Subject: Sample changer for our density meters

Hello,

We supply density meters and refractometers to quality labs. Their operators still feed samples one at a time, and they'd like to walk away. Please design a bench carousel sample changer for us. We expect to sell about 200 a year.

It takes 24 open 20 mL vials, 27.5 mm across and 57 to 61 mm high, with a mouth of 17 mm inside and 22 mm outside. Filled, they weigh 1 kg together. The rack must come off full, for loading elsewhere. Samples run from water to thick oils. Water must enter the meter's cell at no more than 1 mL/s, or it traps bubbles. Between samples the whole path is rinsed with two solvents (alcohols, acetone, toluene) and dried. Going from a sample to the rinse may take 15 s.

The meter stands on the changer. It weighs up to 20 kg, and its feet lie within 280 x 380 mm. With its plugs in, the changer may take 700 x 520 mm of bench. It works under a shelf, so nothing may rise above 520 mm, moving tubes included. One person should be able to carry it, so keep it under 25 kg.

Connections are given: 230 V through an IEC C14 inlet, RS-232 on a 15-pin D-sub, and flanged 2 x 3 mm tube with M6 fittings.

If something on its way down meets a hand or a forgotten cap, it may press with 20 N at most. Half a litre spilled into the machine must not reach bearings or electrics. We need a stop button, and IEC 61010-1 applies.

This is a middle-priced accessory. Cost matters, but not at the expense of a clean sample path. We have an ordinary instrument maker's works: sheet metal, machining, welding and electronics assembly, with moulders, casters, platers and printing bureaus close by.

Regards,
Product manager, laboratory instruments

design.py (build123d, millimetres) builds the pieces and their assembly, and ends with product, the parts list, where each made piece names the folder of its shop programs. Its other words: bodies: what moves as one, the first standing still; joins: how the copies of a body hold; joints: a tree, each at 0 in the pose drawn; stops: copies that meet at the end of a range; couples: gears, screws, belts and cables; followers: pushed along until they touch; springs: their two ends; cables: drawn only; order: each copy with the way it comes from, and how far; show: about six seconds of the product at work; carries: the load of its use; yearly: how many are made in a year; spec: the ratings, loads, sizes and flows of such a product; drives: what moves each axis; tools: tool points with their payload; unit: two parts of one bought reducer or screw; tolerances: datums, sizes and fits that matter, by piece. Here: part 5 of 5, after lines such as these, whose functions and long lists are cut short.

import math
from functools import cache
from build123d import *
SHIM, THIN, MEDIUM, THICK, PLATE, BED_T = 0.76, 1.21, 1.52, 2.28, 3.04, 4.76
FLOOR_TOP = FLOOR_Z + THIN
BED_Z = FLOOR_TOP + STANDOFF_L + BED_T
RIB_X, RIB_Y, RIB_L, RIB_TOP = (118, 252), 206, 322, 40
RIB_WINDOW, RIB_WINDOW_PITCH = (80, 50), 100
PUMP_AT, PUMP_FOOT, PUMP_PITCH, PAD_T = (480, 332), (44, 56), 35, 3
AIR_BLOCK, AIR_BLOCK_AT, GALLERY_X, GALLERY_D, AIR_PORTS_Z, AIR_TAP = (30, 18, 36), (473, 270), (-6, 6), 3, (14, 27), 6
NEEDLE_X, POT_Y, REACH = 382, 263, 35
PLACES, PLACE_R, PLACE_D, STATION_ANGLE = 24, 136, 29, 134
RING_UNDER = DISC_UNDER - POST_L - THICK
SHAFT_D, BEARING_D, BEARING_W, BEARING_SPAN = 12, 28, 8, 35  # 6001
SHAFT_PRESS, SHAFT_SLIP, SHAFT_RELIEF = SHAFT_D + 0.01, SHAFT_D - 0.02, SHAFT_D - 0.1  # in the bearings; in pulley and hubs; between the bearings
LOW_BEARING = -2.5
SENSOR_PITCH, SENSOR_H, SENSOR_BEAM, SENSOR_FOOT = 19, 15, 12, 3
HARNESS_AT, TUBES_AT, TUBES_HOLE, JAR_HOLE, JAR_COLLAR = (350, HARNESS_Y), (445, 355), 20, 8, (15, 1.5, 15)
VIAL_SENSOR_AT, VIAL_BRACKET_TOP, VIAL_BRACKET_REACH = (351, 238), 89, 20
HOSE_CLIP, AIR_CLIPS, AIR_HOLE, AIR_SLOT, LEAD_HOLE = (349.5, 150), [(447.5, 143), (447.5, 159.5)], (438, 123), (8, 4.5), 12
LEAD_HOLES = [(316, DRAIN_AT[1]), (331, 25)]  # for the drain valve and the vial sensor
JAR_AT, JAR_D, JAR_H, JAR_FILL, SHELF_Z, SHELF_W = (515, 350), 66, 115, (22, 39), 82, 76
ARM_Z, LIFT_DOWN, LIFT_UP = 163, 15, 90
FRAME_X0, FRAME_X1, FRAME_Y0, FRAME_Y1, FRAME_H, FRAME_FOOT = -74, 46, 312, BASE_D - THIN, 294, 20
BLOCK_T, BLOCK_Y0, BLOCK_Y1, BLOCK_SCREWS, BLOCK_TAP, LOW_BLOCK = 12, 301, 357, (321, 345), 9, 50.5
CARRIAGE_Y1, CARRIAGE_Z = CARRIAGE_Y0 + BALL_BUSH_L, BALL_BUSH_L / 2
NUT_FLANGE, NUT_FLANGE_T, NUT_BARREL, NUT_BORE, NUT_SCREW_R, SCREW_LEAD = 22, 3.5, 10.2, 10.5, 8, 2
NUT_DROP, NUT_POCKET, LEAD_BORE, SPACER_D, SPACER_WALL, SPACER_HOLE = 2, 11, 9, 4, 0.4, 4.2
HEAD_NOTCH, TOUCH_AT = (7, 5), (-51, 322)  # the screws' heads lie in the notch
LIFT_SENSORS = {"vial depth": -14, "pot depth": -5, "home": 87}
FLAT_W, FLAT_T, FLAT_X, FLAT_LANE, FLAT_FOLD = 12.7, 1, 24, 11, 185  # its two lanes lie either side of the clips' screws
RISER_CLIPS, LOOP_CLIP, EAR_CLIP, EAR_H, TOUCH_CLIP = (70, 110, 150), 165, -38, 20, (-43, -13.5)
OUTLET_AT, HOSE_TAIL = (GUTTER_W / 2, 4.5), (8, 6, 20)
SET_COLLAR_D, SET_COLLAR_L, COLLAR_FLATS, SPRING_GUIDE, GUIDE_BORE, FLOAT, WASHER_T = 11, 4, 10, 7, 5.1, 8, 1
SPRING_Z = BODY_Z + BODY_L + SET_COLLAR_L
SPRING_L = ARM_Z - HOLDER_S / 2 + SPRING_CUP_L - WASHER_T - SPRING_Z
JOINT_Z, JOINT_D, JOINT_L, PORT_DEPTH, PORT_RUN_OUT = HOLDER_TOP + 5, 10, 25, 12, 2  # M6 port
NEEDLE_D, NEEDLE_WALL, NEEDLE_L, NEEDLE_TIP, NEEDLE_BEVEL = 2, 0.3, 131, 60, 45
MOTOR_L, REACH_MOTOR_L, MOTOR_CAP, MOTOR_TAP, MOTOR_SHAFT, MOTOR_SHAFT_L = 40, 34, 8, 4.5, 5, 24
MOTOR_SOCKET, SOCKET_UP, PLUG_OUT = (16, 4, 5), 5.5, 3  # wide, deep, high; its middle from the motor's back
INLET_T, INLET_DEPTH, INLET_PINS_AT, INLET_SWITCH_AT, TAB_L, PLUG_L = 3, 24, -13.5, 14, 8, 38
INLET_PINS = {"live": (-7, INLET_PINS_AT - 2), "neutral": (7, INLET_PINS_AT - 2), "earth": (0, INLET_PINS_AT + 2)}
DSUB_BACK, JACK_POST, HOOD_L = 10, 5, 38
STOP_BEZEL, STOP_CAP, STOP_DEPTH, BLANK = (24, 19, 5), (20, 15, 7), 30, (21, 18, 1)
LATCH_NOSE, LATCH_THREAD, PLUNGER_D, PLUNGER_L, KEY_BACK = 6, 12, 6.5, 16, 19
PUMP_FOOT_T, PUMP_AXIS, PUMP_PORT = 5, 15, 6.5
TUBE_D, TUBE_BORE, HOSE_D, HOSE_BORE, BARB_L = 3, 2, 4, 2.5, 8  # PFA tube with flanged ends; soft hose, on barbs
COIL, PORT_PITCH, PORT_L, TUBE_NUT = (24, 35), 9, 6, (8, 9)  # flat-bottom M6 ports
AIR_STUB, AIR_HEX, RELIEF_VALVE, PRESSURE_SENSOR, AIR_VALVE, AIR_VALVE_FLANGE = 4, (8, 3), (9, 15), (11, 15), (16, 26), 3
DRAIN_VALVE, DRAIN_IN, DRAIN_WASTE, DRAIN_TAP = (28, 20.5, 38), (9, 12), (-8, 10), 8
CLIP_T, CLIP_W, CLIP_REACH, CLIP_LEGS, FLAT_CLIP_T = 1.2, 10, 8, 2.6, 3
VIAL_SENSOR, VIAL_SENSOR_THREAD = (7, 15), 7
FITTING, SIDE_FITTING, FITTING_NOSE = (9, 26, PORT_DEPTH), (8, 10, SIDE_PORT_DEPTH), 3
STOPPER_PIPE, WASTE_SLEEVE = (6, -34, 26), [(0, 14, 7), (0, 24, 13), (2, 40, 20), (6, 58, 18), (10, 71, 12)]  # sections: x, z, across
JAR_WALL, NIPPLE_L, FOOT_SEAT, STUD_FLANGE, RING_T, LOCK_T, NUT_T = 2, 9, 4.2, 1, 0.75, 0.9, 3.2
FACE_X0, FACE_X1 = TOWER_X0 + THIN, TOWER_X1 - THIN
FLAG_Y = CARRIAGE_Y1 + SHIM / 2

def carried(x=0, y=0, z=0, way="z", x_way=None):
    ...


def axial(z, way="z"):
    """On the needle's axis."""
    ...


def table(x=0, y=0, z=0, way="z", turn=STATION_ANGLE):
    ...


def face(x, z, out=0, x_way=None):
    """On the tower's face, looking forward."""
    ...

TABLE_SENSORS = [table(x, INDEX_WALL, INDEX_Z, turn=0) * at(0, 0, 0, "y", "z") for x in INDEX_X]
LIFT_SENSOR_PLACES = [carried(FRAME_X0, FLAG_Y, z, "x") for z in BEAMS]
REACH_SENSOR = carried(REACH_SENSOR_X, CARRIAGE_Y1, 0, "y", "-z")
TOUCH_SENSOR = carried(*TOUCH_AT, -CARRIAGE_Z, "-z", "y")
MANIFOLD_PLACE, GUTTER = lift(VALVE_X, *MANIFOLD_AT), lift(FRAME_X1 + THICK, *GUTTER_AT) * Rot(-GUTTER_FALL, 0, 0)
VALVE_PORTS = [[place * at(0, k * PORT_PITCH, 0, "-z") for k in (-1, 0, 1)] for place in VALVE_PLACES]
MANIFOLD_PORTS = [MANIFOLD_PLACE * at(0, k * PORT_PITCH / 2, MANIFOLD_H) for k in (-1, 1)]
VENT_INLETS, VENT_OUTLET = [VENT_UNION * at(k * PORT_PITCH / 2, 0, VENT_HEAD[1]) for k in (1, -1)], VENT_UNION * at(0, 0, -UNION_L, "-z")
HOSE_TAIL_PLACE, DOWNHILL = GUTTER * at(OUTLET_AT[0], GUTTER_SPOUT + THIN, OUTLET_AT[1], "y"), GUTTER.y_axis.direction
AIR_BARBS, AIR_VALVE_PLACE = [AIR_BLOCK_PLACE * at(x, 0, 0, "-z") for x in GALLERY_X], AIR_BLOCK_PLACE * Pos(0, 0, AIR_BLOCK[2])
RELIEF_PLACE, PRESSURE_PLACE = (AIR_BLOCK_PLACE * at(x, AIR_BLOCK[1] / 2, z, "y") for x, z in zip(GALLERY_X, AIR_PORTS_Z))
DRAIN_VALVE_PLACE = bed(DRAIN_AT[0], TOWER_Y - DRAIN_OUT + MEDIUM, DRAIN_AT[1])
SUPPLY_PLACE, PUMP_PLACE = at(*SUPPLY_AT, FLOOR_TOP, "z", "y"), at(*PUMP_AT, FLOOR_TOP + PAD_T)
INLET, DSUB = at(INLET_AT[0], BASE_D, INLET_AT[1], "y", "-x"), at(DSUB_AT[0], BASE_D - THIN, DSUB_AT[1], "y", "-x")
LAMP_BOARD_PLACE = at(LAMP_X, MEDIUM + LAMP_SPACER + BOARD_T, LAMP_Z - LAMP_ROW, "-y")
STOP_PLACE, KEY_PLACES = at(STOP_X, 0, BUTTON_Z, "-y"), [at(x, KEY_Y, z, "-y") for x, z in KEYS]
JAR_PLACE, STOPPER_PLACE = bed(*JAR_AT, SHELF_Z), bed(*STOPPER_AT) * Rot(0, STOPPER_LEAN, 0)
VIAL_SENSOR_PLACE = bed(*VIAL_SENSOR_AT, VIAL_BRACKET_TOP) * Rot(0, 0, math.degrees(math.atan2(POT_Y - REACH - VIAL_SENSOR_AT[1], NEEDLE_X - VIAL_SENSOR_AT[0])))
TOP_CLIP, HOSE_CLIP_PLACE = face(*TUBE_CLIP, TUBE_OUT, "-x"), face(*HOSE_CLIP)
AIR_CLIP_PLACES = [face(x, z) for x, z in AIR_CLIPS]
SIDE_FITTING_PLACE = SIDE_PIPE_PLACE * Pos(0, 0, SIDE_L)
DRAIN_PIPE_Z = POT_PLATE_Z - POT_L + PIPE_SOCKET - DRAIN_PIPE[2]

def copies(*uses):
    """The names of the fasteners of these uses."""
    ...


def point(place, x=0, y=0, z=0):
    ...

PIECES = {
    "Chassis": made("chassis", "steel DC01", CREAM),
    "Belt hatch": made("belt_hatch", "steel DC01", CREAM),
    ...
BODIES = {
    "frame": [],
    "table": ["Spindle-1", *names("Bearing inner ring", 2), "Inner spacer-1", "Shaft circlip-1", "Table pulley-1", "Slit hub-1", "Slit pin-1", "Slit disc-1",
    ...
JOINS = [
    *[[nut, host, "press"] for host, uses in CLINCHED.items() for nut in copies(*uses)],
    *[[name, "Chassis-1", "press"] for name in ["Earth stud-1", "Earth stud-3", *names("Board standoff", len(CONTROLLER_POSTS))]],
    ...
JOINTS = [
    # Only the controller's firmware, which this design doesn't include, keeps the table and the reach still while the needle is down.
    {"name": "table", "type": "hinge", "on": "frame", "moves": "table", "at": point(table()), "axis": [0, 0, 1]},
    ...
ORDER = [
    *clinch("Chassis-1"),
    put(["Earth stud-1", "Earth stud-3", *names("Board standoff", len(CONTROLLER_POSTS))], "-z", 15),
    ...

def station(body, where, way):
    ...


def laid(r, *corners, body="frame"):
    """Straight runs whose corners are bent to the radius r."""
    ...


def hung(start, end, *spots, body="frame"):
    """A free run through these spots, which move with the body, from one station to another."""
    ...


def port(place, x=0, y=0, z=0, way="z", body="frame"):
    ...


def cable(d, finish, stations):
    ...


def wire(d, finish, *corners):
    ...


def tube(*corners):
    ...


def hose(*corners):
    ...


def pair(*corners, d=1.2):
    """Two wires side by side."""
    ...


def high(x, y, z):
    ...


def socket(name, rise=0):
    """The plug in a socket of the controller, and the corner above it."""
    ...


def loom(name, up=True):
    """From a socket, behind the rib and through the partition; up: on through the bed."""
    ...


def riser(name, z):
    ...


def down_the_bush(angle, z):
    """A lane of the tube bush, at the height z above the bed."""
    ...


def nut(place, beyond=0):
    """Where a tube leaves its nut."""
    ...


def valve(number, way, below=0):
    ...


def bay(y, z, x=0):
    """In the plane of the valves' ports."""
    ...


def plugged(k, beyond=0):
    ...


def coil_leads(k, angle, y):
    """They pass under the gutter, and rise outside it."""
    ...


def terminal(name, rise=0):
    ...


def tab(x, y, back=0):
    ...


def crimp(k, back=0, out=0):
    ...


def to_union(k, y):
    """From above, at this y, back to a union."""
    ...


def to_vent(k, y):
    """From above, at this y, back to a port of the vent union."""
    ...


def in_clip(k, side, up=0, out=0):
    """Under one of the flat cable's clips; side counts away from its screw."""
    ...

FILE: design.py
def carriage_lead(name, side, *corners):
    """The ways of the flat cable that serve one unit; at both ends they are slit apart."""
    foot, fold = -CLIP_W - 5 + side, FLAT_FOLD + side
    fixed = laid(4 * FLAT_T, *riser(name, RISER_CLIPS[0] + foot), in_clip(0, side + 30, foot), in_clip(0, side, foot),
                 in_clip(0, side, fold - RISER_CLIPS[0]), in_clip(-2, side, fold - LOOP_CLIP), in_clip(-2, side, -CLIP_W - 5))
    return cable(FLAT_T, GREY, fixed + laid(4 * FLAT_T, in_clip(-1, side, -2 * CLIP_W), *corners, body="carriage"))


def over_floor(name, k):
    """From the partition, round the belt's hatch and under both air hoses."""
    x, y = 437 - 3 * k, 294 - 3 * k
    return [*loom(name, False), (405, 366 - 3 * k, FLOOR_RUN), (x, 366 - 3 * k, FLOOR_RUN), (x, y, FLOOR_RUN), (460, y, FLOOR_RUN)]


GREY, BLACK, CORD, CLEAR_TUBE = "grey plastic", "black plastic", "#ddd5bb plastic", "clear"
PLUG_H, LOOM_H, LANE, MAINS_D, STRAND = 7, 38, 4.2, 2.2, 3.8
LANES = {name: (LANE * u, LANE * v) for name, (u, v) in {
    "home": (0, 2), "pot depth": (-1, 1.7), "vial depth": (1, 1.7), "valve 5": (-2, 1), "vial": (-1, 0.7), "reach": (1, 0.7), "reach motor": (2, 0),
    "lift motor": (0, 0.5), "table motor": (0, -0.5), "valve 1": (-2, 0), "valve 2": (1, -0.5), "valve 3": (-1, -0.5), "valve 4": (2, -1),
    "pump": (-1, -1.5), "index": (0, -1.6), "origin": (1, -1.5), "touch": (2, 1), "air valve": (-2, -1), "pressure": (-1, -2.4)}.items()}
FLOOR_RUN, PUMP_RUN, AIR_RUN, HOSE_X = FLOOR_TOP + 2, FLOOR_TOP + PAD_T + PUMP_AXIS, FLOOR_TOP + AIR_BLOCK[1] / 2, FACE_X1 - 3
TAIL_Y, TOUCH_EYE = CARRIAGE_Y1 + PLATE + FLAT_T, TOUCH_CLIP[1] - CLIP_REACH - 1.5  # the flat cable's ends lie on the motor plate
SHUT, COMMON, OPEN = range(3)  # a valve's ports, as they are with no current

CABLES = [
    # Mains and earth; the cords are drawn only as far as the bench, with no plugs at their far ends
    cable(6, CORD, hung(port(INLET, 0, INLET_PINS_AT, PLUG_L), station("frame", (-135, 250, 3), Vector(-1, -2.5, 0)), (15, 482, 56), (-39, 445, 56), (-76, 415, 25), (-107, 318, 3))),
    wire(MAINS_D, "brown plastic", tab(4, INLET_SWITCH_AT), tab(4, INLET_SWITCH_AT, 25), terminal("live", 30), terminal("live")),
    wire(MAINS_D, "blue plastic", tab(-4, INLET_SWITCH_AT), tab(-4, INLET_SWITCH_AT, 25), terminal("neutral", 30), terminal("neutral")),
    wire(MAINS_D, "green plastic", tab(*INLET_PINS["earth"]), tab(*INLET_PINS["earth"], 16), crimp(3, 12, 44), crimp(3, 12), crimp(3)),
    wire(MAINS_D, "green plastic", crimp(4), crimp(4, 12), crimp(4, 12, 26), crimp(0, 50), crimp(0)),
    wire(MAINS_D, "green plastic", crimp(1), crimp(1, 18), terminal("earth", 26), terminal("earth")),
    wire(MAINS_D, "green plastic", crimp(2), crimp(2, 105), (222, 140, FLOOR_RUN), (160, 100, FLOOR_RUN), (215, 60, FLOOR_RUN), crimp(5, 26), crimp(5)),
    wire(MAINS_D, "green plastic", crimp(6), crimp(6, 20), crimp(8, 20), crimp(8)),
    wire(MAINS_D, "green plastic", crimp(7), crimp(7, 20), (307, 90, FLOOR_RUN), (307, 250, FLOOR_RUN), crimp(9, 12), crimp(9)),
    # 24 V, panel and data; the leads to the base cover have slack to tip it forward
    *[wire(1.8, finish, terminal(name), terminal(name, 22 + rise), *socket("supply", rise)[::-1]) for name, finish, rise in (("+24 V", "red plastic", 0), ("0 V", BLACK, 3))],
    *pair(*socket("stop", 16), (235, 250, 76), (165, 130, 72), point(STOP_PLACE, -10, 20, -90), point(STOP_PLACE, z=-55), point(STOP_PLACE, z=-STOP_DEPTH), d=1.8),
    wire(4, GREY, *socket("lamps", 22), (130, 110, 88), point(LAMP_BOARD_PLACE, z=-60), point(LAMP_BOARD_PLACE, z=-PLUG_H)),
    *[lead for k, key in enumerate(KEY_PLACES) for lead in pair(
        *socket("keys", -2 * k), (RIB_X[0] + 18, RIB_Y - RIB_WINDOW_PITCH, 66 - 2 * k), point(key, 0, 8, -80), point(key, z=-40), point(key, z=-KEY_BACK))],
    wire(4, GREY, *socket("serial", 24), point(DSUB, z=-45), point(DSUB, z=-DSUB_BACK)),
    cable(5, CORD, hung(port(DSUB, z=HOOD_L), station("frame", (-135, 290, 2.5), Vector(-3, -1, 0)), (110, 500, 45), (10, 490, 4), (-35, 400, 2.5), (-66, 323, 2.5), (-103, 303, 2.5))),
    # Motors and pump
    wire(4, GREY, *riser("table motor", MOTOR_L - SOCKET_UP), plugged(0, 24), plugged(0)),
    wire(4, GREY, *riser("lift motor", LOW_BLOCK - MOTOR_L + SOCKET_UP), plugged(1)),
    carriage_lead("reach motor", STRAND, in_clip(-1, STRAND, EAR_H / 2 + 3), in_clip(-1, STRAND, EAR_H / 2 + 3, -10),
                  point(carried(30, 330, -76)), plugged(2, 8), plugged(2)),
    *pair(*over_floor("pump", 0), point(PUMP_PLACE, 0, -PUMP_FOOT[1] / 2 - 10, PUMP_AXIS), point(PUMP_PLACE, 0, -PUMP_FOOT[1] / 2, PUMP_AXIS)),
    # Sensors
    *[wire(1.8, BLACK, *loom(name)[:-1], (328 + 3 * k, *loom(name)[-1][1:]), (328 + 3 * k, 215, FLOOR_RUN), (400, 73 + 25 * k, FLOOR_RUN),
           (*point(place, z=9)[:2], FLOOR_RUN), point(place, -6.4, 0, 9)) for k, (name, place) in enumerate(zip(("index", "origin"), TABLE_SENSORS))],
    *[wire(1.8, BLACK, *riser(name, 30), high(NEEDLE_X + FRAME_X0 + 2, 368 + 3 * k, 70), point(place, 368 + 3 * k - FLAG_Y, 0, 2), point(place, SENSOR_PITCH / 2 + 3, 0, 2))
      for k, (name, place) in enumerate(zip(LIFT_SENSORS, LIFT_SENSOR_PLACES))],
    carriage_lead("reach", 0, in_clip(-1, 0, 12), point(REACH_SENSOR, SENSOR_PITCH / 2 + 7, 0, 1.5), point(REACH_SENSOR, SENSOR_PITCH / 2 + 3, 0, 1.5)),
    carriage_lead("touch", -STRAND, in_clip(-1, -STRAND, TOUCH_EYE - EAR_CLIP), point(carried(-25, TAIL_Y, TOUCH_EYE)),
                  point(carried(TOUCH_AT[0] - 2, TAIL_Y - 1, TOUCH_EYE)), point(TOUCH_SENSOR, SENSOR_PITCH / 2 + 3, 0, 1.5)),
    wire(1.8, BLACK, *over_floor("pressure", 1), point(PRESSURE_PLACE, 15, 0, 9), point(PRESSURE_PLACE, PRESSURE_SENSOR[0] / 2, 0, 9)),
    wire(1.8, BLACK, *riser("vial", 25), high(316, 370, 25), high(316, 304, 25), point(face(*LEAD_HOLES[1], -12)), point(face(*LEAD_HOLES[1], 15)),
         high(*VIAL_SENSOR_AT, 25), point(VIAL_SENSOR_PLACE, z=-VIAL_SENSOR_THREAD)),
    # Valves
    *coil_leads(0, 260, 313), *coil_leads(1, 150, 397), *coil_leads(2, 100, 394), *coil_leads(3, 210, 316),
    *pair(*riser("valve 5", 40), high(LEAD_HOLES[0][0], 368, 85), high(LEAD_HOLES[0][0], 305, 85), point(face(*LEAD_HOLES[0], -13)), point(face(*LEAD_HOLES[0], 2))),
    *pair(*over_floor("air valve", 2)[:-1], point(AIR_VALVE_PLACE, 18, -7, 18), point(AIR_VALVE_PLACE, AIR_VALVE[0] / 2, -2, 18)),
    # The relief valve blows off at 80 kPa. Below that, the controller meters the air valve by the pressure sensor: about 4 kPa fills
    # the meter's cell with water at under 1 mL/s, and a viscous sample gets more.
    # Dry air, in soft PVC hose: jar, pump, air block, manifold. Each hose is pushed over its barb, but drawn to end at its tip
    hose(point(JAR_PLACE, z=-NIPPLE_L - BARB_L), (*JAR_AT, PUMP_RUN), (JAR_AT[0], 384, PUMP_RUN), (PUMP_AT[0] + PUMP_PORT, 384, PUMP_RUN),
         point(PUMP_PLACE, PUMP_PORT, PUMP_FOOT[1] / 2 + BARB_L, PUMP_AXIS)),
    hose(point(PUMP_PLACE, -PUMP_PORT, PUMP_FOOT[1] / 2 + BARB_L, PUMP_AXIS), (PUMP_AT[0] - PUMP_PORT, 384, PUMP_RUN), (434, 384, AIR_RUN),
         point(AIR_BARBS[0], z=AIR_BLOCK_AT[0] - 434), point(AIR_BARBS[0], z=AIR_HEX[1] + BARB_L)),
    hose(point(AIR_BARBS[1], z=AIR_HEX[1] + BARB_L), point(AIR_BARBS[1], z=AIR_HEX[1] + BARB_L + 12.5),
         down_the_bush(0, AIR_RUN - BED_Z), down_the_bush(0, 5), high(HOSE_X, TUBES_AT[1], 22), high(HOSE_X, TUBES_AT[1], 128),
         point(MANIFOLD_PLACE, z=-BARB_L - 14), point(MANIFOLD_PLACE, z=-BARB_L)),
    # PFA tube 2 x 3, flanged and screwed at each port. Valve 1 joins the solvent bottles to the pump, valve 2 the needle line; valves 4
    # and 3 let the first and the second solvent into that line. With no current, as after a stop, valves 1 and 2 vent both the bottles
    # and the needle line, and both solvents are shut. To hold the sample still in the cell, valve 2 lets the pressure off and comes on again
    # with the air valve shut: that closes the air over the sample, which then can't siphon either way.
    *[cable(TUBE_D, CLEAR_TUBE, [port(MANIFOLD_PORTS[k], z=TUBE_NUT[1]), port(VALVE_PORTS[k][SHUT], z=TUBE_NUT[1], way="-z")]) for k in (0, 1)],
    tube(valve(1, COMMON), valve(1, COMMON, 18), bay(313, 205), *to_union(0, 313)),
    tube(valve(1, OPEN), valve(1, OPEN, 10), bay(304, 213), *to_vent(0, 304)),
    tube(valve(2, OPEN), valve(2, OPEN, 8), bay(397, 200, -9.5), bay(397, 125, -9.5), bay(362, 95, -9), *to_vent(1, 362)),
    tube(valve(2, COMMON), valve(2, COMMON, 15), bay(403, 208, 12), bay(403, 124, 12), valve(3, OPEN, 12), valve(3, OPEN)),
    tube(valve(3, COMMON), valve(3, COMMON, 20), bay(366, 116, -9), bay(335, 116, -9), valve(4, OPEN, 20), valve(4, OPEN)),
    tube(valve(3, SHUT), *to_union(2, valve(3, SHUT)[1])),
    tube(valve(4, SHUT), *to_union(1, valve(4, SHUT)[1])),
    cable(TUBE_D, CLEAR_TUBE, [
        *laid(9.5, valve(4, COMMON), valve(4, COMMON, 36), point(face(AIR_HOLE[0], 100, -17)), point(face(AIR_HOLE[0], 128, CLIP_T + TUBE_D / 2)),
              point(AIR_CLIP_PLACES[0], -CLIP_REACH - TUBE_D / 2, -CLIP_W / 2, CLIP_T + TUBE_D / 2)),
        *hung(port(AIR_CLIP_PLACES[1], -CLIP_REACH - TUBE_D / 2, CLIP_W / 2, CLIP_T + TUBE_D / 2, "y"),
              port(SIDE_FITTING_PLACE, z=SIDE_FITTING[1], way="-z", body="needle"), high(441, 286, 205), high(429, 277, 220), high(417, 268, 205))]),
    # The vent tube and the gutter's hose fall to a vented waste can under the bench; they are drawn only as far as the bench
    tube(nut(VENT_OUTLET), nut(VENT_OUTLET, 10), (426, 470, 110), (426, 510, TUBE_D / 2), (426, 540, TUBE_D / 2)),
    wire(10, CLEAR_TUBE, point(HOSE_TAIL_PLACE, z=HOSE_TAIL[2]), point(HOSE_TAIL_PLACE, z=HOSE_TAIL[2] + 25), (442, 510, 5), (442, 540, 5)),
    # Sample and waste. The sample tube's free end goes to the meter; air pressure empties the pot through the drain valve.
    cable(3, CLEAR_TUBE, [*hung(port(axial(JOINT_Z + JOINT_L), z=FITTING[1], body="needle"), station("frame", (360, 233, 350), Vector(-1, 0, 0)),
                                (426, 262, 327), (446, 258, 353), (421, 250, 377), (375, 232, 352), body="needle"),
                          port(TOP_CLIP, -CLIP_REACH - 1.5, CLIP_W / 2, CLIP_T + 1.5, "-y"),
                          *hung(port(TOP_CLIP, -CLIP_REACH - 1.5, -CLIP_W / 2, CLIP_T + 1.5, "-y"), station("frame", (600, 90, 1.5), Vector(-3, -1, -1)),
                                (360, 240, 402), (411, 260, 419), (524, 260, 409), (589, 240, 355), (618, 200, 260), (658, 150, 150), (652, 120, 83), (620, 100, 22))]),
    cable(7, CLEAR_TUBE, laid(
        23, point(axial(DRAIN_PIPE_Z)), point(axial(14)), point(HOSE_CLIP_PLACE, -CLIP_REACH - 3.5, 14 - HOSE_CLIP[1], CLIP_T + 3.5),
        point(HOSE_CLIP_PLACE, -CLIP_REACH - 3.5, 14, CLIP_T + 3.5), point(DRAIN_VALVE_PLACE, *DRAIN_IN, -36), point(DRAIN_VALVE_PLACE, *DRAIN_IN, -DRAIN_VALVE[2] / 2 - BARB_L))),
    cable(4, CLEAR_TUBE, [*hung(port(DRAIN_VALVE_PLACE, *DRAIN_WASTE, DRAIN_VALVE[2] / 2 + BARB_L), port(STOPPER_PLACE * Pos(WASTE_SLEEVE[-1][0], 0, WASTE_SLEEVE[-1][1]) * Rot(0, 17, 0), way="-z", body="stopper"), high(308, 263, 270)),
                          *[port(STOPPER_PLACE, x, 0, z, "-z", "stopper") for x, z in ((WASTE_SLEEVE[2][:2]), (0, STOPPER_PIPE[2]), (0, STOPPER_PIPE[1]))],
                          station("stopper", high(317, 260, 80), Vector(0, 0.2, -1))]),
]

STEP = 360 / PLACES
product = {
    "name": "Carousel sample changer",
    "yearly": 200,
    "pieces": PIECES,
    "bodies": BODIES,
    "joins": JOINS,
    "joints": JOINTS,
    "stops": [{"joint": "float", "at": 0, "between": ["Needle clip-1", "Needle holder-1"]},
              {"joint": "float", "at": FLOAT, "between": ["Set collar-1", "Spring washer-1"]},
              {"joint": "touch", "at": 0, "between": ["Lift nut-1", "Carriage-1"]},
              {"joint": "touch", "at": NUT_DROP, "between": [copies("lift nut")[0], "Carriage-1"]},
              {"joint": "flap", "at": 0, "between": ["Flap-1", "Latch plunger-1"]},
              {"joint": "flap", "at": 90, "between": ["Flap-1", "Chassis-1"]}],
    "couples": [{"follows": "table rotor", "drive": "table", "between": ["Motor pulley-1", "Table pulley-1"], "belt": "Timing belt-1"},
                {"follows": "lift rotor", "drive": "lift", "ratio": -360 / SCREW_LEAD, "between": ["Lift screw-1", "Lift nut-1"], "unit": True},
                {"follows": "reach rotor", "drive": "reach", "ratio": 360 / SCREW_LEAD, "between": ["Reach screw-1", "Reach nut-1"], "unit": True}],
    "followers": [{"joint": "float", "between": ["Face packing-1", "Rinse pot-1"], "toward": -1}],
    "springs": [{"copy": "Needle spring-1", "from": ["needle", point(axial(SPRING_Z))], "to": ["arm", point(axial(SPRING_Z + SPRING_L))]}],
    # What the motors give on the drivers' 0.85 A rms; the lead screws lock themselves, and are taken as a third efficient.
    "drives": [{"joint": "table", "by": ["Table motor-1", "Table motor shaft-1"], "rated": 1.2, "peak": 2, "speed": 15},
               {"joint": "lift", "by": ["Lift motor-1", "Lift screw-1"], "rated": 100, "peak": 200, "speed": 20},
               {"joint": "reach", "by": ["Reach motor-1", "Reach screw-1"], "rated": 60, "peak": 120, "speed": 20}],
    "tools": [{"on": "Needle-1", "at": point(axial(NEEDLE_TIP)), "payload_kg": 0.02},
              {"on": "Rack ring-1", "at": point(table(z=RING_UNDER + THICK)), "payload_kg": 1}],
    "carries": [{"on": ["Base cover-1"], "newtons": 200}, {"on": ["Rack ring-1"], "newtons": 10}],
    # Mains, 230 V 0.5 A: cord, inlet with switch and fuse, brown and blue wires to the supply. Earth goes to the rear panel's stud,
    #   on to the chassis' stud, and from there to the supply and the base cover. A second stud on the chassis earths bed and tower.
    # 24 V, 4.5 A: from the supply to J1 of the controller, behind a 4 A fuse.
    # 24 V drive rail, 3 A at most: through the stop button (J2), which cuts it. It feeds three A4988 drivers at 1.2 A peak a phase
    #   (table J4, lift J5, reach J6), and a MOSFET each for the pump (J3, 0.25 A), the five valves (J7 to J11, 0.13 A)
    #   and the air valve (J23, 0.08 A, pulsed).
    # The flat cable, AWG 26, gives four ways to the reach motor and three each to the reach and touch sensors. There is no brake and no fan.
    # Plugs that fit each other have one pin-out: supply VH 2 ways, stop button VH 3 ways with the middle one empty; coils XH 2, sensors XH 3,
    #   motors XH 4, lamps XH 5; serial line PH 3, keys PH 5.
    "cables": CABLES,
    "tolerances": {  # the bearings' seats: 0.005 to 0.015 over size on the spindle, H7 in the housing
        "Spindle": {"general": "ISO 2768-mK", "features": [{"at": [-SHAFT_PRESS / 2, 0, LOW_BEARING + BEARING_W / 2], "size": "js6", "ra": 0.8}]},
        "Bearing housing": {"general": "ISO 2768-mK", "features": [{"at": [BEARING_D / 2, 0, LOW_BEARING + BEARING_W / 2], "size": "H7", "ra": 1.6}]}},
    "order": ORDER,
    "show": [{"move": {"lift": LIFT_UP}, "seconds": 1.2}, {"move": {"table": 2 * STEP, "reach": REACH}, "seconds": 1.2},
             {"move": {"lift": LIFT_SENSORS["vial depth"]}, "seconds": 1.2}, {"light": True, "seconds": 0.5}, {"move": {"lift": LIFT_UP}, "seconds": 1.2},
             {"move": {"table": 6 * STEP, "reach": 0}, "seconds": 1.4}, {"move": {"lift": LIFT_SENSORS["pot depth"]}, "seconds": 1.2}],
    "spec": {"grams": 17000, "volts": 230, "watts": 40, "size": [632, None, 408],
             "loads": [{"on": "Rinse pot-1", "newtons": 68, "way": [0, 0, -1]}],  # covers the needle's spring at pot depth
             "flows": [{"of": "water", "bar": 1, "in": point(axial(NEEDLE_TIP + 3)), "out": point(axial(JOINT_Z + JOINT_L + FITTING[1] - 2)), "bore": 1.2}]},
}
